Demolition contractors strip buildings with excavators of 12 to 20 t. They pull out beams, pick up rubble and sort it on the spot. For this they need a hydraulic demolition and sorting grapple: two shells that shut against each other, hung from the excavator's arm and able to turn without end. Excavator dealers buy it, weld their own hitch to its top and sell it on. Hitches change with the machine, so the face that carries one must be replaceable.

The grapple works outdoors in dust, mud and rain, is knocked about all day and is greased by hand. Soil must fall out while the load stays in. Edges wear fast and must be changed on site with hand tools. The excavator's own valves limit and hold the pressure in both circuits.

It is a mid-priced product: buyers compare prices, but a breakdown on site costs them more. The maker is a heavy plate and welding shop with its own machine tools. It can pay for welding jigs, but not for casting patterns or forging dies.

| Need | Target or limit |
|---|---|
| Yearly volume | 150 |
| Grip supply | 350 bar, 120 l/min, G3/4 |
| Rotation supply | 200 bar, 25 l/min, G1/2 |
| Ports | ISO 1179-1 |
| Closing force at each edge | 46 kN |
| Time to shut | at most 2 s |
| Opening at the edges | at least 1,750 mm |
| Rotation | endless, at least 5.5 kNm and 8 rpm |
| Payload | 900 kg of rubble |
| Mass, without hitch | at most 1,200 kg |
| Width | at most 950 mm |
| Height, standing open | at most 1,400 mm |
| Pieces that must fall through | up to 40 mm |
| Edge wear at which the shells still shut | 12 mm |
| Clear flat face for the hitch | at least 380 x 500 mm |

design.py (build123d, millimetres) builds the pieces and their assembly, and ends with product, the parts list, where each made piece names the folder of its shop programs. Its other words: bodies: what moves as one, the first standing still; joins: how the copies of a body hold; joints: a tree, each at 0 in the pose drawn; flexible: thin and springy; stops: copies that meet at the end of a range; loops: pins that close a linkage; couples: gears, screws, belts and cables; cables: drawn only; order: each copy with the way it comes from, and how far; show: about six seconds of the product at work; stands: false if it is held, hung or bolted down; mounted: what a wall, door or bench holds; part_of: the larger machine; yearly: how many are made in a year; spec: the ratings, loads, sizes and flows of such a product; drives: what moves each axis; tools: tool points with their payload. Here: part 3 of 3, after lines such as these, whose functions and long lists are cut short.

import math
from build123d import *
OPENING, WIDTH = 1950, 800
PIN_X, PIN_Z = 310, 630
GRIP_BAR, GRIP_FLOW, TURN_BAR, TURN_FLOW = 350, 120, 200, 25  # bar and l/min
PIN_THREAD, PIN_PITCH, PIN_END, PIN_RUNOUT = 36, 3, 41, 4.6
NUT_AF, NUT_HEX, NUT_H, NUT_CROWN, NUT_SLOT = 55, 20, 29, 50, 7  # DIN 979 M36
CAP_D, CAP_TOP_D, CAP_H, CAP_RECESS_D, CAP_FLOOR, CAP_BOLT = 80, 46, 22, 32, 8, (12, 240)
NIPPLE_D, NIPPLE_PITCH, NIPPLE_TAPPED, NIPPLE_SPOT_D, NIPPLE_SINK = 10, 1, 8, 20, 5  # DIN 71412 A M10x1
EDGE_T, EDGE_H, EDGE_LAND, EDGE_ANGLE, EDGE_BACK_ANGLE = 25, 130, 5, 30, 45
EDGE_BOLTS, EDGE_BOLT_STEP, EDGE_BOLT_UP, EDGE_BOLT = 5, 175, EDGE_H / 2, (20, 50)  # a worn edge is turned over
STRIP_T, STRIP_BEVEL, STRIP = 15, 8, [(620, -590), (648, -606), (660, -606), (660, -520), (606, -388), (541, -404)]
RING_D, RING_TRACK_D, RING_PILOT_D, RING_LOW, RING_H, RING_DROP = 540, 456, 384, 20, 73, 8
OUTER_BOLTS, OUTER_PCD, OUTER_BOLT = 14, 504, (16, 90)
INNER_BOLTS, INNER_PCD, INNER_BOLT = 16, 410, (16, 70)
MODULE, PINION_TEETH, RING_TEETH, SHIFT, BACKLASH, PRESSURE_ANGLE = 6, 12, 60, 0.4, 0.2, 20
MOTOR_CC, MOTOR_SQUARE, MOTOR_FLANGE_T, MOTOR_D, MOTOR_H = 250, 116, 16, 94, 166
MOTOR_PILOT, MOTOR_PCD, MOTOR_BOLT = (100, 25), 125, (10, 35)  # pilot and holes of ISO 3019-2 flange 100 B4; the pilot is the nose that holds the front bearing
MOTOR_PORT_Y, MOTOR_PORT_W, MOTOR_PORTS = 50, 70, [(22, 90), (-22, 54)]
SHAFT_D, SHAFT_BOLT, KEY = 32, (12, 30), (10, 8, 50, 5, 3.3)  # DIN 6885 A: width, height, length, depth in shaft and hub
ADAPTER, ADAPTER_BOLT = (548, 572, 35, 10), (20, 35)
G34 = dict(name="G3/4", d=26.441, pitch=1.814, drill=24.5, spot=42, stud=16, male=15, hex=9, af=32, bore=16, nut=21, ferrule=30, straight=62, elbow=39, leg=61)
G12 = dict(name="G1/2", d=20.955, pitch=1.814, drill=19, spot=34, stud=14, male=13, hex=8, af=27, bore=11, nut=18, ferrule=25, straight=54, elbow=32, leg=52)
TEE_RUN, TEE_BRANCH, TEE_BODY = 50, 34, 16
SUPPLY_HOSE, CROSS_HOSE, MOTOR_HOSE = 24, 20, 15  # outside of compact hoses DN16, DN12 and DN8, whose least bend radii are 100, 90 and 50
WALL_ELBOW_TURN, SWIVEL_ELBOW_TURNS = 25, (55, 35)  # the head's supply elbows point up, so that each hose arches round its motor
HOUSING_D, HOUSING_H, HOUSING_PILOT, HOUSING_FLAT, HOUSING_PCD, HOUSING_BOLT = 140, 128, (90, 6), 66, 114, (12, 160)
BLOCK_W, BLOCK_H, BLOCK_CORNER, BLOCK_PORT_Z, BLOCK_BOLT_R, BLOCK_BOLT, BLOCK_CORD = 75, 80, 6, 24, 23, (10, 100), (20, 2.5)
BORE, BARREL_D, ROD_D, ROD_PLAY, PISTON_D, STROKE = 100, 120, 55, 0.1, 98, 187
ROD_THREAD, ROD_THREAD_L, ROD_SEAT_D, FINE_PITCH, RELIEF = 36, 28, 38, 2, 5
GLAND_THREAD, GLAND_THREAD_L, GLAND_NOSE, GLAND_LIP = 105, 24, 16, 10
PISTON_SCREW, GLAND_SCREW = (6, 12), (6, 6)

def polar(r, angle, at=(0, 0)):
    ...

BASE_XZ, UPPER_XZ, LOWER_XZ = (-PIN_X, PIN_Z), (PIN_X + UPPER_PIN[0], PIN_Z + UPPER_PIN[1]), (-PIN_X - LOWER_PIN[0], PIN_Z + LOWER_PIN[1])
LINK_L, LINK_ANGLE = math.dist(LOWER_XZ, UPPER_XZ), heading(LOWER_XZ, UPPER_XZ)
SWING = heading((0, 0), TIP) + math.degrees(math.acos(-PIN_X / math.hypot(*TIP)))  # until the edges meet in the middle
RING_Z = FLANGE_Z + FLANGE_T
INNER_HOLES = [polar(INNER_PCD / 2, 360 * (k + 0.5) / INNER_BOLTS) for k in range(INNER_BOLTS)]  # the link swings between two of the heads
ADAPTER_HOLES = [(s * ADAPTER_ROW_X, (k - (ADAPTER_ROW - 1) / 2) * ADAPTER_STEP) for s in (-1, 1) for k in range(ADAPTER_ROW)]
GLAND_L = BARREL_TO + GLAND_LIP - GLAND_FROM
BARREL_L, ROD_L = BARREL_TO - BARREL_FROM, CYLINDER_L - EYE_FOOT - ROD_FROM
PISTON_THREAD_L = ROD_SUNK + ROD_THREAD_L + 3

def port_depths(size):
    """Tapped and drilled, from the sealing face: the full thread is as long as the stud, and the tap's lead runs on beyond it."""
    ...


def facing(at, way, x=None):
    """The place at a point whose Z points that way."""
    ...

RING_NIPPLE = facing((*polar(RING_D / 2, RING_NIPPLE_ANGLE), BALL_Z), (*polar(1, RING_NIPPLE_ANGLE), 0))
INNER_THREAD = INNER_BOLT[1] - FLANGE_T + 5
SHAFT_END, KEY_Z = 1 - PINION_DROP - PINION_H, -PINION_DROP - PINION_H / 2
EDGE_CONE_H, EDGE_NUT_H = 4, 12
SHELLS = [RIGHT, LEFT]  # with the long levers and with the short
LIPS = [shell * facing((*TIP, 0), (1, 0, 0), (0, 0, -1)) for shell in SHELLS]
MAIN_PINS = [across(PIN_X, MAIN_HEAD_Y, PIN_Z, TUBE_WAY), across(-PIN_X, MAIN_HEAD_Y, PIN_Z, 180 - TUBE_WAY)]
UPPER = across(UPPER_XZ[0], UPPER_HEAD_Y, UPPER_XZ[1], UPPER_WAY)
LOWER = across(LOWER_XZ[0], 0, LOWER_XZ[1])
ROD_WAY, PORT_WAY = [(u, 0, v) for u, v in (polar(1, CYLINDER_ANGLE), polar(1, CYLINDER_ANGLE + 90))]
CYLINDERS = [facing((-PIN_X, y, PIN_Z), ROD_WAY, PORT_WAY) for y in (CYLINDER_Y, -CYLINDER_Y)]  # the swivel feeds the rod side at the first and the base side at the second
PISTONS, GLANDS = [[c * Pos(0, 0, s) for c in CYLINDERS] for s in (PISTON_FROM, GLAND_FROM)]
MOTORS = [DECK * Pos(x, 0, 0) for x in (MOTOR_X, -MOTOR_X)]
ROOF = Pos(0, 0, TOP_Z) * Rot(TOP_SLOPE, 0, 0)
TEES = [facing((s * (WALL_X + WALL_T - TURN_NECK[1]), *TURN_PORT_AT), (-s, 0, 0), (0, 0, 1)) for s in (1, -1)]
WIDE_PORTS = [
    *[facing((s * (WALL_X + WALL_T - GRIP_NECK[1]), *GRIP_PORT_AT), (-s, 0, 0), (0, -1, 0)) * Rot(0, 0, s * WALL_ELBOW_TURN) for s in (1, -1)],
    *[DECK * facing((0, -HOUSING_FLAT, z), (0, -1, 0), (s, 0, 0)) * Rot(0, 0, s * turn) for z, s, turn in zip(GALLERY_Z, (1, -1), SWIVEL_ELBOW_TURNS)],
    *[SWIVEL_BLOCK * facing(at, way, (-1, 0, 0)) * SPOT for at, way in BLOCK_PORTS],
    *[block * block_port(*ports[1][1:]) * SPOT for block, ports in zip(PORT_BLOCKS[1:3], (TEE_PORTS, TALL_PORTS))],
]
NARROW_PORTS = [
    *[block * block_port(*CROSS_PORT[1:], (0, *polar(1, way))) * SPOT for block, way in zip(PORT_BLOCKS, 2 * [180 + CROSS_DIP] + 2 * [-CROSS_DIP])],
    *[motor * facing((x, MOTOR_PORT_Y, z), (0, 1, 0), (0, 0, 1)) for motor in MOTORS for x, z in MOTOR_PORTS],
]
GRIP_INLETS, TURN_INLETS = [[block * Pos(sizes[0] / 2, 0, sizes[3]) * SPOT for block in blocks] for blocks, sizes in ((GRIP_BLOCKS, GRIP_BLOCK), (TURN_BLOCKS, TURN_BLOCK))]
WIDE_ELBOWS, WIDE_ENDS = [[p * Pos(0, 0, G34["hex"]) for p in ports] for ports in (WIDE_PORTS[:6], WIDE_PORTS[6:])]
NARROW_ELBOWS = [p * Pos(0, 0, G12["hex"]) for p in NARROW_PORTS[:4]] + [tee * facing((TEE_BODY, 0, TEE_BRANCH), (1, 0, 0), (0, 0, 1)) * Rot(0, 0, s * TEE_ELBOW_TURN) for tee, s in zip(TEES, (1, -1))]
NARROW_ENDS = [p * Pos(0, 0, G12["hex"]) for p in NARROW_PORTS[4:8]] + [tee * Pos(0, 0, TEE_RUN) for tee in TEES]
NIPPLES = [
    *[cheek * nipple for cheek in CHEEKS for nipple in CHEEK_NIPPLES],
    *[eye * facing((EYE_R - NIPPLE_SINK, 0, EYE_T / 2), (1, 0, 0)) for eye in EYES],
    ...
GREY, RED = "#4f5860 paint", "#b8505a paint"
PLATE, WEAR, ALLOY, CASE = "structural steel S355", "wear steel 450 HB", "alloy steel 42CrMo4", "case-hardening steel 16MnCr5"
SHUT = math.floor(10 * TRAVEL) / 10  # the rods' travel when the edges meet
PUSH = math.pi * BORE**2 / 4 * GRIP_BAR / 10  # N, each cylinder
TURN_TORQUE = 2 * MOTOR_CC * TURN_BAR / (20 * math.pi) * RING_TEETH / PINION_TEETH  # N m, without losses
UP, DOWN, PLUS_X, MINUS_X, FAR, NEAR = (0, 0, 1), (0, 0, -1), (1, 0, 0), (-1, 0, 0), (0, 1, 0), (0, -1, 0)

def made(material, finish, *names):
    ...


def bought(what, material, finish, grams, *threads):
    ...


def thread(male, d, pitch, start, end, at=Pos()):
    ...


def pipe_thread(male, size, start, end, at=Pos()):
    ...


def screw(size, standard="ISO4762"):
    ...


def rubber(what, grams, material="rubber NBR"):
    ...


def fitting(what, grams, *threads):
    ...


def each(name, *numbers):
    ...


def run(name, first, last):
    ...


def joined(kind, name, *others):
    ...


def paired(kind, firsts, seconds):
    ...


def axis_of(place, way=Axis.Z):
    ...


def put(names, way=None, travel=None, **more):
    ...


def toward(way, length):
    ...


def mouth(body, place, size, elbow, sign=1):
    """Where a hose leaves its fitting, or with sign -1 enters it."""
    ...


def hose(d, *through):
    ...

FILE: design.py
def oil(inlet, outlet):
    return {"of": "hydraulic oil", "bar": GRIP_BAR, "in": tuple((inlet * Pos(0, 0, 2)).position), "out": tuple((outlet * Pos(0, 0, 2)).position), "bore": 10}


def shell_copies(k, side):
    two = (2 * k - 1, 2 * k)
    return [f"Cross tube-{k}", f"{side} lever skin-1", *each(f"{side} lever", 1, 2), *each("Hinge ear", *two), *each("Side plate", *two), f"Wear strip-{k}", f"Mirrored wear strip-{k}", f"Fixed blade-{k}", f"Cutting edge-{k}",
            *run("Edge bolt", 5 * k - 4, 5 * k), *run("Conical nut", 5 * k - 4, 5 * k), *[f"{name}-{k}" for name in ("Main pin", "Pin tab", "Keeper", "Disc spring", "Castle nut", "Cross pin")]]


def barrel_copies(k):
    two = (2 * k - 1, 2 * k)
    return [*[f"{name}-{k}" for name in ("Barrel", "Cylinder cap", "Cylinder eye", "Gland", "Guide bush", "Rod seal", "Wiper", "Gland O-ring", "Gland back-up ring", "Gland lock screw", "Wide hose end")],
            f"Long bush-{k + 4}", f"Grease nipple-{k + 4}", f"Wide adapter-{k + 6}", *PORT_BLOCK_COPIES[2 * k - 2:2 * k], *each("Narrow adapter", *two), *each("Narrow hose elbow", *two)]


def shell_welds(k, side):
    """Welded after preheating."""
    ears, plates, levers = each("Hinge ear", 2 * k - 1, 2 * k), each("Side plate", 2 * k - 1, 2 * k), each(f"{side} lever", 1, 2)
    return [*joined("weld", f"Cross tube-{k}", *levers, *ears, *plates), *joined("weld", f"{side} lever skin-1", f"Cross tube-{k}", *levers, *ears, *plates, f"Fixed blade-{k}"), *joined("weld", f"Fixed blade-{k}", *plates),
            *paired("weld", plates, [f"Wear strip-{k}", f"Mirrored wear strip-{k}"]), [f"Keeper-{k}", f"Hinge ear-{k + 1}", "weld"]]


def shell_steps(k, side, *own):
    out, ends = axis_of(LIPS[k - 1]), [toward(axis_of(SHELLS[k - 1]), s) for s in (1, -1)]
    return [put(f"Cross tube-{k}"), *[put(f"{side} lever-{i + 1}", way, 420) for i, way in enumerate(ends)], *own, *[put(f"Hinge ear-{2 * k - 1 + i}", way, 200) for i, way in enumerate(ends)], put(f"Keeper-{k}", FAR, 40),
            put(f"{side} lever skin-1", UP, 700), *[put(f"Side plate-{2 * k - 1 + i}", way, 60) for i, way in enumerate(ends)], put(f"Fixed blade-{k}", out, 80),
            put(f"Wear strip-{k}", ends[0], 40), put(f"Mirrored wear strip-{k}", ends[1], 40)]


def edge_steps(k):
    out = axis_of(LIPS[k - 1])
    return [put(f"Cutting edge-{k}", out, 60), put(run("Edge bolt", 5 * k - 4, 5 * k), toward(out, -1), 80), put(run("Conical nut", 5 * k - 4, 5 * k), out, 40)]


def cylinder_steps(k):
    back, blocks = toward(ROD_WAY, -1), PORT_BLOCK_COPIES[2 * k - 2:2 * k]
    gland = [put(f"Gland-{k}"), put(f"Rod seal-{k}", in_place="opened"), put(f"Wiper-{k}", in_place="opened"), put(f"Guide bush-{k}", back, 60), put(f"Gland back-up ring-{k}", in_place="opened"), put(f"Gland O-ring-{k}", in_place="opened")]
    piston = [put(f"Piston-{k}"), *[put(ring, in_place="opened") for ring in each("Piston back-up ring", 2 * k - 1, 2 * k)], put(f"Piston O-ring-{k}", in_place="opened")]
    rod = [put(f"Rod-{k}"), put(f"Rod eye-{k}", ROD_WAY, 40), put(f"Upper long bush-{k}", FAR, 80), {"group": f"gland {k}", "steps": gland}, put(f"@gland {k}", back, 360),
           {"group": f"piston {k}", "steps": piston}, put(f"@piston {k}", back, 90), put(f"Piston lock screw-{k}", PORT_WAY, 40), put(f"Piston seal-{k}", in_place="opened")]
    return [put(f"Barrel-{k}"), put(f"Cylinder cap-{k}", back, 40), put(f"Cylinder eye-{k}", back, 40), put(blocks, PORT_WAY, 40), put(f"Long bush-{k + 4}", FAR, 80), {"group": f"rod {k}", "steps": rod}, put(f"@rod {k}", ROD_WAY, 350),
            put(f"Gland lock screw-{k}", PORT_WAY, 30), put(f"Grease nipple-{k + 4}", back, 30), put(f"Grease nipple-{k + 6}", ROD_WAY, 30),
            *screwed_on("Narrow adapter", NARROW_PORTS, (2 * k - 1, 2 * k), 30), *screwed_on("Narrow hose elbow", NARROW_ELBOWS, (2 * k - 1, 2 * k), 30)]


def screwed_on(name, places, numbers, travel, *further):
    """Each goes on along its own axis; further moves bring it there from outside."""
    return [put(f"{name}-{k}", path=[toward(axis_of(places[k - 1]), travel), *further]) for k in numbers]


def names_in(steps):
    return [name for step in steps for name in (names_in(step["steps"]) if "group" in step else step["put"]) if name[0] != "@"]


def drive_steps(k):
    return [put([f"Motor case-{k}", f"Motor shaft-{k}"]), put(f"Key-{k}", PLUS_X, 20), put(f"Pinion-{k}", DOWN, 80), put(f"Pinion retainer-{k}", DOWN, 20), put(f"Lock washer-{k}", DOWN, 20), put(f"Pinion screw-{k}", DOWN, 40)]


PORT_BLOCK_COPIES = ["Low port block-1", "Tee port block-1", "Tall port block-1", "Low port block-2"]
HEAD_WELDED = ["Head base-1", "Side wall-1", "Side wall-2", "Front wall-1", "Back wall-1", "Top plate-1", *[f"{name}-{k}" for name in ("Port guard", "Grip port block", "Turn port block") for k in (1, 2)]]
FRAME_WELDED = ["Frame flange-1", "Collar-1", "Cheek-1", "Cheek-2", *run("Doubler", 1, 4), "Belly plate-1", "Belly bar-1", *run("Frame boss", 1, 4)]
FRAME_FITTED = [*run("Long bush", 1, 4), *run("Seal O-ring", 1, 4), *run("Metal seal", 1, 4), *run("Grease nipple", 1, 4), "V-ring-1"]
RING_UNIT = f"slewing ring {RING_D} x {RING_LOW + RING_H}, four-point ball, {RING_TEETH} internal teeth of module {MODULE}"
MOTOR_UNIT = f"orbital hydraulic wheel motor {MOTOR_CC} cm3, 210 bar, square flange, keyed shaft {SHAFT_D} on taper roller bearings for 25 kN radial"
LINK_WAY = (polar(1, LINK_ANGLE)[0], 0, polar(1, LINK_ANGLE)[1])
OUT_OF_HEAD = [(0, -90, 0), (0, 0, 220)]
UPPER_WORKS = [  # the order in which head, rotator and frame go together
    put("Head base-1"), put(each("Side wall", 1, 2), UP, 40), put(["Front wall-1", "Back wall-1"], UP, 220), put("Top plate-1", UP, 60),
    *[put(f"{name}-{k}", way, 120) for k, way in ((1, PLUS_X), (2, MINUS_X)) for name in ("Grip port block", "Turn port block", "Port guard")],
    *screwed_on("Grip inlet", GRIP_INLETS, (1, 2), 40), *screwed_on("Turn inlet", TURN_INLETS, (1, 2), 40),
    *screwed_on("Wide adapter", WIDE_PORTS, (1, 2), 110, *OUT_OF_HEAD), *screwed_on("Grease nipple", NIPPLES, (12,), 20),
    *screwed_on("Tee", TEES, (1, 2), 110, *OUT_OF_HEAD), *screwed_on("Narrow hose end", NARROW_ENDS, (5, 6), 40, *OUT_OF_HEAD),
    *[step for k, s in ((5, -1), (6, 1)) for step in screwed_on("Narrow hose elbow", NARROW_ELBOWS, (k,), 16, (s * 80, 0, 0), *OUT_OF_HEAD)],
    {"group": "ring", "steps": [put(["Outer ring-1", "Inner ring-1"]), put("Ring seal-1", in_place="opened"), *screwed_on("Grease nipple", NIPPLES, (11,), 20)]},
    put("@ring", DOWN, 60), put(run("Outer ring screw", 1, OUTER_BOLTS), DOWN, 110),
    {"group": "swivel", "steps": [
        put("Swivel housing-1"), *[put(seal, in_place="opened") for seal in run("Swivel seal", 1, 3)], put("Swivel rotor-1", DOWN, 280), put(["Bearing outer ring-1", "Bearing inner ring-1"], UP, 40),
        put("Circlip-1", UP, 20), put("Swivel cover-1", UP, 40), *screwed_on("Wide adapter", WIDE_PORTS, (3, 4), 30), *screwed_on("Wide hose elbow", WIDE_ELBOWS, (4, 3), 30)]},
    put("@swivel", UP, 360), put(run("Swivel screw", 1, 4), UP, 220),
    *[step for k in (1, 2) for step in ({"group": f"motor {k}", "steps": drive_steps(k)}, put(f"@motor {k}", UP, 320))],
    put(run("Motor screw", 1, 8), UP, 240),
    *[put(f"Wide hose elbow-{k}", turn={"at": tuple(elbow.position), "axis": axis_of(elbow), "angle": s * (180 - WALL_ELBOW_TURN)}, path=[(-s * 16, 0, 0), (0, 60, 0), (-s * 60, 0, 0), (0, 0, 220)]) for k, elbow, s in zip((1, 2), WIDE_ELBOWS, (1, -1))],
    *screwed_on("Narrow adapter", NARROW_PORTS, range(5, 9), 45, (0, 0, 220)), *screwed_on("Narrow hose end", NARROW_ENDS, (2, 4, 1, 3), 20, (0, 0, 220)),
    {"group": "frame", "steps": [
        put("Frame flange-1"), put("Collar-1", UP, 40), put(each("Cheek", 1, 2), DOWN, 40), put("Belly plate-1", DOWN, 80), put("Belly bar-1", DOWN, 40),
        put(each("Frame boss", 1, 3), FAR, 80), put(each("Frame boss", 2, 4), NEAR, 80), put(each("Doubler", 1, 4), NEAR, 40), put(each("Doubler", 2, 3), FAR, 40),
        *[put(each(name, *ks), way, 80) for name in ("Long bush", "Seal O-ring", "Metal seal") for ks, way in (((1, 3), FAR), ((2, 4), NEAR))], *screwed_on("Grease nipple", NIPPLES, (1, 2, 3, 4), 20), put("V-ring-1", UP, 30)]},
    put("@frame", DOWN, 160),
    put(run("Inner ring screw", 1, INNER_BOLTS), path=[(0, 0, -75), (600, 0, 0)]),
    {"group": "block", "steps": [put("Swivel block-1"), put(each("Block O-ring", 1, 2), UP, 20), *screwed_on("Wide adapter", WIDE_PORTS, (5, 6), 30), *screwed_on("Wide hose elbow", WIDE_ELBOWS, (5, 6), 30)]},
    put("@block", path=[(0, 0, -80), (450, 0, 0)]), put(each("Block screw", 1, 2), path=[(0, 0, -110), (450, 0, 0)]),
]
FRAME_ASIDE = {name: (-165, 0, -31) for name in names_in(UPPER_WORKS)}

product = {
    "name": "Demolition and sorting grapple",
    "yearly": 150,
    "pieces": {
        **made(PLATE, GREY, "Head base", "Side wall", "Front wall", "Back wall", "Top plate", "Port guard", "Grip port block", "Turn port block", "Frame flange", "Collar", "Cheek", "Doubler", "Belly plate", "Belly bar", "Frame boss",
               "Hinge ear", "Lever tie", "Keeper", "Upper keeper", "Link web", "Link rib", "Pin tab", "Upper pin tab", "Cylinder eye", "Rod eye", "Cylinder cap", "Tall port block", "Tee port block", "Low port block"),
        **made("steel C45", GREY, "End cap"),
        **made(PLATE, RED, "Adapter plate"),
        **made(WEAR, GREY, "Long lever skin", "Short lever skin", "Side plate", "Wear strip", "Mirrored wear strip", "Fixed blade", "Cutting edge", "Long lever", "Short lever"),
        **made(CASE, GREY, "Cross tube", "Upper link boss", "Lower link boss"),
        **made(ALLOY, "oiled steel", "Main pin", "Upper pin", "Lower pin", "Swivel rotor"),
        **made(CASE, "oiled steel", "Long bush", "Short bush", "Upper long bush", "Upper short bush", "Pinion", "Metal seal"),
        **made("steel C45", "zinc steel", "Pinion retainer", "Spacer ring", "Upper spacer ring", "Spacer sleeve", "Swivel housing", "Swivel cover", "Swivel block"),
        "Barrel": {"folder": "barrel", "material": PLATE, "finish": GREY, "threads": [thread(False, GLAND_THREAD, FINE_PITCH, BARREL_L - GLAND_THREAD_L, BARREL_L)]},

        "Gland": {"folder": "gland", "material": "steel C45", "finish": "zinc steel", "threads": [thread(True, GLAND_THREAD, FINE_PITCH, GLAND_L - GLAND_LIP - GLAND_THREAD_L, GLAND_L - GLAND_LIP - RELIEF)]},
        "Rod": {"folder": "rod", "material": ALLOY, "finish": "chrome", "threads": [thread(True, ROD_THREAD, FINE_PITCH, 0, ROD_THREAD_L)]},
        "Piston": {"folder": "piston", "material": "steel C45", "finish": "oiled steel", "threads": [thread(False, ROD_THREAD, FINE_PITCH, 0, PISTON_THREAD_L)]},
        "Outer ring": bought(RING_UNIT, ALLOY, GREY, 35000, thread(False, NIPPLE_D, NIPPLE_PITCH, 0, -10, RING_NIPPLE)),
        "Inner ring": bought(RING_UNIT, ALLOY, "oiled steel", 34000, *[thread(False, INNER_BOLT[0], 2, 0, INNER_THREAD, Pos(*at)) for at in INNER_HOLES]),
        "Motor case": bought(MOTOR_UNIT, "cast iron", "black paint", 9600, *[pipe_thread(False, G12, 0, -port_depths(G12)[0], facing((x, MOTOR_PORT_Y, z), FAR)) for x, z in MOTOR_PORTS]),
        "Motor shaft": bought(MOTOR_UNIT, "steel", "bright steel", 1000, thread(False, SHAFT_BOLT[0], 1.75, SHAFT_END, SHAFT_END + SHAFT_BOLT[1] + 3)),
        "Key": bought("parallel key DIN6885 A 10 x 8 x 50", "steel C45", "bright steel", 30),
        "Lock washer": bought("wedge lock washer pair DIN 25201 M12", "steel", "zinc steel", 2.5),
        "Bearing outer ring": bought("ball bearing 6010, 50 x 80 x 16", "bearing steel 100Cr6", "bright steel", 150),
        "Bearing inner ring": bought("ball bearing 6010, 50 x 80 x 16", "bearing steel 100Cr6", "bright steel", 110),
        "Circlip": bought("shaft circlip DIN 471 50 x 2, groove 47 x 2.15", "spring steel", "blackened steel", 10),
        "Guide bush": bought("wrapped composite bush 55 x 60 x 40", "mild steel strip with sintered bronze and PTFE lining", "tin-plated steel", 136),
        "Disc spring": bought("disc spring DIN 2093, 80 x 36 x 3, 5.7 high", "spring steel", "blackened steel", 93),
        "Castle nut": bought("castle nut DIN 979 M36 x 3", "steel", "zinc steel", 290, thread(False, PIN_THREAD, PIN_PITCH, 0, NUT_HEX)),
        "Cross pin": bought("slotted spring pin ISO 8752 6 x 50, heavy duty", "spring steel", "oiled steel", 7),
        "Locking pin": bought("slotted spring pin ISO 8752 12 x 100, heavy duty", "spring steel", "oiled steel", 55),
        "Edge bolt": bought("countersunk socket screw ISO 10642 M20 x 50, class 10.9", "steel", "blackened steel", 150, thread(True, EDGE_BOLT[0], 2.5, -EDGE_BOLT[1], -12)),
        "Conical nut": bought("conical nut M20, class 10", "steel", "blackened steel", 55, thread(False, EDGE_BOLT[0], 2.5, 0, EDGE_CONE_H + EDGE_NUT_H)),
        "Grease nipple": bought("cone-head lubricating nipple M10x1", "steel", "zinc steel", 6, thread(True, NIPPLE_D, NIPPLE_PITCH, -5.5, 0)),
        "Adapter screw": screw(ADAPTER_BOLT), "Outer ring screw": screw(OUTER_BOLT), "Inner ring screw": screw(INNER_BOLT), "Motor screw": screw(MOTOR_BOLT), "Pinion screw": screw(SHAFT_BOLT),
        "Swivel screw": screw(HOUSING_BOLT), "Block screw": screw(BLOCK_BOLT), "Cap bolt": screw(CAP_BOLT), "Cap nut": {"bought": "ISO7040 M12"},
        "Piston lock screw": screw(PISTON_SCREW, "ISO4026"), "Gland lock screw": screw(GLAND_SCREW, "ISO4026"),
        "Ring seal": rubber("slewing ring lip seal 456", 60), "V-ring": rubber("V-ring V-150 A", 25),
        "Seal O-ring": rubber("O-ring 80 x 6, NBR", 9), "Block O-ring": rubber("O-ring 20 x 2.5, NBR", 1), "Piston O-ring": rubber("O-ring 37.5 x 3, NBR", 1), "Gland O-ring": rubber("O-ring 95 x 3, NBR", 3),
        **{f"{name} back-up ring": {**bought(f"scarf-cut back-up ring {size} x 1.4", "PTFE", "white plastic", grams), "flexible": True} for name, size, grams in (("Piston", "38 x 42.8", 1), ("Gland", "95.2 x 100", 2))},
        "Swivel seal": rubber("rotary seal 70 x 81 x 4.2, 400 bar", 8), "Piston seal": rubber("compact piston seal 100 x 80 x 22.4 with guide rings, 400 bar", 85),
        "Rod seal": rubber("hydraulic rod seal 55 x 65 x 7, polyurethane u-cup, 400 bar", 7, "polyurethane rubber"), "Wiper": rubber("rod wiper 55 x 63 x 7, polyurethane", 4, "polyurethane rubber"),
        **{f"{wide} adapter": fitting(f"straight hydraulic adapter {size['name']} with face seal", grams, pipe_thread(True, size, -size["stud"], 0), pipe_thread(True, size, size["hex"], size["hex"] + size["male"]))
           for wide, size, grams in (("Wide", G34, 120), ("Narrow", G12, 75))},
        **{f"{circuit} inlet": fitting(f"straight hydraulic adapter {size['name']} for the excavator's hose", grams, pipe_thread(True, size, -size["stud"], 0)) for circuit, size, grams in (("Grip", G34, 120), ("Turn", G12, 75))},
        "Tee": fitting("adjustable hydraulic run tee G1/2", 190, pipe_thread(True, G12, -G12["stud"], 0), pipe_thread(True, G12, TEE_RUN, TEE_RUN + G12["male"]), pipe_thread(True, G12, 0, G12["male"], facing((TEE_BODY, 0, TEE_BRANCH), PLUS_X))),
        **{f"{wide} hose {kind}": fitting(f"crimped hose {kind} with swivel nut {size['name']}", grams, pipe_thread(False, size, 1, size["male"]))
           for wide, size, kind, grams in (("Wide", G34, "elbow", 260), ("Wide", G34, "end", 220), ("Narrow", G12, "elbow", 160), ("Narrow", G12, "end", 140))},
    },
    # The spacers, the metal seals and the lower pin with its caps float; each is counted with the body that carries it
    "bodies": {
        "head": HEAD_WELDED,
        "frame": [*FRAME_WELDED, *FRAME_FITTED, "Inner ring-1", *run("Inner ring screw", 1, INNER_BOLTS), "Swivel rotor-1", "Bearing inner ring-1", "Circlip-1", "Swivel block-1", *each("Block O-ring", 1, 2), *each("Block screw", 1, 2),
                  *each("Wide adapter", 5, 6), *each("Wide hose elbow", 5, 6)],
        **{f"pinion {k}": [f"{name}-{k}" for name in ("Motor shaft", "Key", "Pinion", "Pinion retainer", "Lock washer", "Pinion screw")] for k in (1, 2)},
        "long-lever shell": [*shell_copies(1, "Long"), "Upper pin-1", "Upper pin tab-1", "Upper keeper-1", *each("Locking pin", 1, 2), *run("Upper spacer ring", 1, 4), *each("Spacer ring", 3, 4)],
        "short-lever shell": [*shell_copies(2, "Short"), "Lever tie-1", *each("Short bush", 3, 4), "Lower pin-1", *each("End cap", 1, 2), "Cap bolt-1", "Cap nut-1", *each("Spacer ring", 1, 2, 5, 6), *each("Spacer sleeve", 1, 2),
                              *each("Grease nipple", 13, 14)],
        "link": ["Link web-1", *each("Link rib", 1, 2), "Upper link boss-1", "Lower link boss-1", *each("Short bush", 1, 2), *each("Upper short bush", 1, 2), *each("Grease nipple", 9, 10)],
        **{f"barrel {k}": barrel_copies(k) for k in (1, 2)},
        **{f"rod {k}": [*[f"{name}-{k}" for name in ("Rod", "Piston", "Piston seal", "Piston O-ring", "Piston lock screw")], *each("Piston back-up ring", 2 * k - 1, 2 * k), f"Rod eye-{k}", f"Upper long bush-{k}", f"Grease nipple-{k + 6}"] for k in (1, 2)},
    },
    "joins": [
        # MAG welds: right through at the cylinder caps, the rods and the link's web, bevel welds at the blades, fillet welds elsewhere, all round on both faces of a cheek at its bosses; no bead is drawn
        *paired("weld", each("Pin tab", 1, 2), each("Main pin", 1, 2)), ["Upper pin tab-1", "Upper pin-1", "weld"], *paired("weld", each("Rod", 1, 2), each("Rod eye", 1, 2)),
        *joined("weld", "Head base-1", *HEAD_WELDED[1:5]), *joined("weld", "Top plate-1", *HEAD_WELDED[1:5]),
        *[weld for k in (1, 2) for weld in joined("weld", f"Side wall-{k}", "Front wall-1", "Back wall-1", f"Port guard-{k}", f"Grip port block-{k}", f"Turn port block-{k}")],
        *joined("weld", "Frame flange-1", "Collar-1", "Cheek-1", "Cheek-2"), *joined("weld", "Belly plate-1", "Cheek-1", "Cheek-2", "Belly bar-1"),
        *joined("weld", "Cheek-1", *each("Doubler", 1, 4), *each("Frame boss", 2, 4)), *joined("weld", "Cheek-2", *each("Doubler", 2, 3), *each("Frame boss", 1, 3)),
        *shell_welds(1, "Long"), *shell_welds(2, "Short"), *joined("weld", "Lever tie-1", "Short lever-1", "Short lever-2"), ["Upper keeper-1", "Long lever-2", "weld"],
        *joined("weld", "Link web-1", "Upper link boss-1", "Lower link boss-1", "Link rib-1", "Link rib-2"),
        *[weld for k in (1, 2) for weld in (*joined("weld", f"Cylinder cap-{k}", f"Barrel-{k}", f"Cylinder eye-{k}"), *joined("weld", f"Barrel-{k}", *PORT_BLOCK_COPIES[2 * k - 2:2 * k]))],
        *paired("press", run("Long bush", 1, 6), run("Frame boss", 1, 4) + run("Cylinder eye", 1, 2)),
        *paired("press", each("Upper long bush", 1, 2), each("Rod eye", 1, 2)), *paired("press", each("Upper short bush", 1, 2), 2 * ["Upper link boss-1"]),
        *paired("press", run("Short bush", 1, 4), 2 * ["Lower link boss-1"] + each("Short lever", 2, 1)),
        *paired("press", each("Guide bush", 1, 2), each("Gland", 1, 2)), *paired("press", each("Cross pin", 1, 2), each("Main pin", 1, 2)), *paired("press", each("Locking pin", 1, 2), each("Long lever", 2, 1)), *joined("press", "Upper pin-1", *each("Locking pin", 1, 2)),
        ["Bearing inner ring-1", "Swivel rotor-1", "press"], ["Circlip-1", "Swivel rotor-1", "snap"],
        ["V-ring-1", "Collar-1", "press"], *paired("press", each("Rod seal", 1, 2), each("Gland", 1, 2)),
    ],
    "joints": [
        {"name": "rotation", "type": "hinge", "on": "head", "moves": "frame", "at": (0, 0, RING_Z + RING_H / 2), "axis": UP},
        *[{"name": f"pinion {k}", "type": "hinge", "on": "head", "moves": f"pinion {k}", "at": tuple(motor.position), "axis": UP} for k, motor in enumerate(MOTORS, 1)],
        {"name": "grip", "type": "hinge", "on": "frame", "moves": "long-lever shell", "at": (PIN_X, 0, PIN_Z), "axis": FAR, "range": [0, round(SWING, 2)]},
        {"name": "second shell", "type": "hinge", "on": "frame", "moves": "short-lever shell", "at": (-PIN_X, 0, PIN_Z), "axis": NEAR, "range": [0, round(SWING, 2)]},
        {"name": "link", "type": "hinge", "on": "long-lever shell", "moves": "link", "at": (UPPER_XZ[0], 0, UPPER_XZ[1]), "axis": FAR},
        *[{"name": f"barrel {k}", "type": "hinge", "on": "short-lever shell", "moves": f"barrel {k}", "at": tuple(c.position), "axis": FAR} for k, c in enumerate(CYLINDERS, 1)],
        *[{"name": f"rod {k}", "type": "slide", "on": f"barrel {k}", "moves": f"rod {k}", "at": tuple(g.position), "axis": ROD_WAY, **more} for k, g, more in zip((1, 2), GLANDS, ({"range": [0, SHUT]}, {}))],
    ],
    "loops": [
        {"between": ["link", "short-lever shell"], "at": tuple(LOWER.position), "axis": FAR},
        *[{"between": [f"rod {k}", "long-lever shell"], "at": (UPPER_XZ[0], c.position.Y, UPPER_XZ[1]), "axis": FAR} for k, c in enumerate(CYLINDERS, 1)],
    ],
    "couples": [{"follows": f"pinion {k}", "drive": "rotation", "ratio": RING_TEETH / PINION_TEETH, "between": [f"Pinion-{k}", "Inner ring-1"]} for k in (1, 2)],
    "stops": [{"joint": "rod 1", "at": 0, "between": ["Piston-1", "Cylinder cap-1"]}, {"joint": "rod 1", "at": SHUT, "between": ["Cutting edge-1", "Cutting edge-2"]}],
    # Each drive is a pair, fed in parallel: two motors, two cylinders. The excavator's valves trap the oil and so hold them.
    # Its rotation valve has port relief and make-up valves set to 210 bar, over which the rotator slips when it is forced round.
    # The two rods give 51 kN at each cutting edge when open and 50 kN as the edges meet, which leaves the rated 46 kN after pin friction.
    "drives": [
        {"joint": "rotation", "by": ["Motor case-1", "Motor shaft-1"], "rated": round(0.8 * TURN_TORQUE), "peak": round(0.85 * TURN_TORQUE), "speed": round(TURN_FLOW * 1000 / (2 * MOTOR_CC) * 6 * PINION_TEETH / RING_TEETH)},
        {"joint": "rod 1", "by": ["Barrel-1", "Piston-1"], "rated": round(PUSH), "peak": round(PUSH), "speed": round(GRIP_FLOW / 60 * 1e6 / (2 * math.pi * BORE**2 / 4))},
    ],
    "tools": [{"on": "Cutting edge-1", "at": (OPENING / 2, 0, 0), "payload_kg": 900}],
    # No electrics. The excavator supplies both circuits through the four adapters behind the port guards; its valves and pilot lock stop them.
    # Grip, 350 bar and 120 l/min: port blocks, two DN16 hoses, swivel, one DN16 hose to each side of the pistons, two DN12 hoses across between the cylinders.
    # Rotation, 200 bar and 25 l/min: port blocks, tees, four DN8 hoses to the two motors.
    "cables": [
        *[hose(SUPPLY_HOSE, mouth("head", WIDE_ELBOWS[k], G34, True), ["head", (s * 143, -98, 1138), (-s * 0.91, -0.38, 0.11)], mouth("head", WIDE_ELBOWS[k + 2], G34, True, -1)) for k, s in enumerate((1, -1))],
        hose(MOTOR_HOSE, mouth("head", NARROW_ELBOWS[4], G12, True), ["head", (124, 166, 1092), (-0.4, -0.6, -0.7)], mouth("head", NARROW_ENDS[1], G12, False, -1)),
        hose(MOTOR_HOSE, mouth("head", NARROW_ELBOWS[5], G12, True), ["head", (-132, 162, 1111), (0.5, -0.8, -0.3)], mouth("head", NARROW_ENDS[2], G12, False, -1)),
        hose(MOTOR_HOSE, mouth("head", NARROW_ENDS[4], G12, False), ["head", (-91, 218, 1057), (-1, -0.3, 0)], mouth("head", NARROW_ENDS[3], G12, False, -1)),
        hose(MOTOR_HOSE, mouth("head", NARROW_ENDS[5], G12, False), ["head", (26, 213, 1139), (0.9, 0, 0.4)], ["head", (139, 186, 1143), (0.7, -0.5, -0.5)], mouth("head", NARROW_ENDS[0], G12, False, -1)),
        hose(SUPPLY_HOSE, mouth("frame", WIDE_ELBOWS[5], G34, True), ["frame", (-165, 77, 812), (-0.88, -0.35, -0.33)], mouth("barrel 2", WIDE_ENDS[1], G34, False, -1)),  # 238 between its ferrules, with slack for the barrel's swing
        hose(SUPPLY_HOSE, mouth("frame", WIDE_ELBOWS[4], G34, True), ["frame", (-147, -68, 800), (-0.8, 0.5, -0.4)], ["frame", (-194, 12, 771), (-0.1, 1, -0.15)], ["barrel 1", (-162, 98, 765), (0.7, 0.7, -0.05)],
             mouth("barrel 1", WIDE_ENDS[0], G34, False, -1)),
        *[hose(CROSS_HOSE, mouth("barrel 1", NARROW_ELBOWS[k], G12, True), mouth("barrel 2", NARROW_ELBOWS[k + 2], G12, True, -1)) for k in (0, 1)],
    ],
    "order": [
        *UPPER_WORKS,
        {"group": "cylinder 1", "steps": [*cylinder_steps(1), *screwed_on("Wide adapter", WIDE_PORTS, (7,), 30), *screwed_on("Wide hose end", WIDE_ENDS, (1,), 20)]},
        put("@cylinder 1", PLUS_X, 800),
        {"group": "cylinder 2", "steps": cylinder_steps(2)},
        put("@cylinder 2", PLUS_X, 800),
        {"group": "link", "steps": [
            put("Link web-1"), put("Link rib-1", NEAR, 40), put("Link rib-2", FAR, 40), put("Upper link boss-1", NEAR, 140), put("Lower link boss-1", NEAR, 100),
            put(["Upper short bush-1", "Short bush-1"], NEAR, 60), put(["Upper short bush-2", "Short bush-2"], FAR, 60), *screwed_on("Grease nipple", NIPPLES, (9, 10), 20)]},
        put("@link", path=[toward(LINK_WAY, 380), (600, 0, 0)]),
        {"group": "long-lever shell", "steps": shell_steps(1, "Long", put("Upper keeper-1", FAR, 40))},
        put("@long-lever shell", path=[(20, 0, 45), (420, 0, 0)]),
        *[{"group": f"pin {k}", "steps": [put(pin), put(tab, FAR, 50)]} for k, (pin, tab) in enumerate((("Main pin-1", "Pin tab-1"), ("Main pin-2", "Pin tab-2"), ("Upper pin-1", "Upper pin tab-1")), 1)],
        put(run("Upper spacer ring", 1, 4), path=[(60, 0, 55), (100, 0, 0), (400, 0, 150)]),
        put("@pin 3", FAR, 560, aside=FRAME_ASIDE), put(each("Locking pin", 1, 2), axis_of(UPPER, Axis.Y), 300, aside=FRAME_ASIDE),
        put(each("Spacer ring", 3, 4), DOWN, 200), put("@pin 1", FAR, 780),
        {"group": "short-lever shell", "steps": [*shell_steps(2, "Short", put("Lever tie-1", PLUS_X, 120)), put("Short bush-3", NEAR, 60), put("Short bush-4", FAR, 60), *screwed_on("Grease nipple", NIPPLES, (13, 14), 20)]},
        put("@short-lever shell", path=[(-60, 0, -20), (-400, 0, 0)]),
        put([*each("Spacer ring", 1, 2), *each("Spacer sleeve", 1, 2)], path=[(-30, 0, 0), (-20, 0, 170), (-200, 0, 0)]),
        put(each("Spacer ring", 5, 6), DOWN, 200), put("@pin 2", FAR, 780),
        put("Lower pin-1", NEAR, 240), put("End cap-1", FAR, 40), put("End cap-2", NEAR, 40), put("Cap bolt-1", FAR, 260), put("Cap nut-1", NEAR, 40),
        put(each("Disc spring", 1, 2), NEAR, 50), put(each("Castle nut", 1, 2), NEAR, 50), *[put(f"Cross pin-{k}", axis_of(pin, Axis.Y), 70) for k, pin in enumerate(MAIN_PINS, 1)],
        *screwed_on("Wide adapter", WIDE_PORTS, (8,), 25, (-300, 0, 30)), *screwed_on("Wide hose end", WIDE_ENDS, (2,), 20, (-300, 0, 30)),
        *edge_steps(1), *edge_steps(2),
        put("Adapter plate-1", UP, 60), put(run("Adapter screw", 1, len(ADAPTER_HOLES)), axis_of(ROOF), 70),
    ],
    "show": [
        {"move": {"rod 1": SHUT}, "seconds": 1.5},
        {"move": {"rotation": 180}, "seconds": 3},
        {"move": {"rod 1": 0}, "seconds": 1.2},
        {"move": {"rotation": 90, "rod 1": SHUT / 2}, "seconds": 1.5},
    ],
    "stands": False,
    "mounted": ["Adapter plate-1"],
    "part_of": "excavator of 12 to 20 t",
    "spec": {
        "grams": 1000000 + 84000,
        "size": [OPENING + 2 * EDGE_T, WIDTH + 2 * STRIP_T, None],
        "loads": [{"on": "Cutting edge-1", "newtons": 46000, "way": PLUS_X}, {"on": "Cutting edge-2", "newtons": 46000, "way": MINUS_X}, {"in": "Barrel-1", "bar": GRIP_BAR}, {"in": "Swivel housing-1", "bar": GRIP_BAR}],
        "flows": [  # through the swivel's two galleries, and through the two port blocks that the swivel feeds
            *[oil(WIDE_PORTS[k + 2], WIDE_PORTS[k + 4]) for k in (0, 1)], oil(WIDE_PORTS[7], NARROW_PORTS[2]), oil(WIDE_PORTS[6], NARROW_PORTS[1])],
    },
}
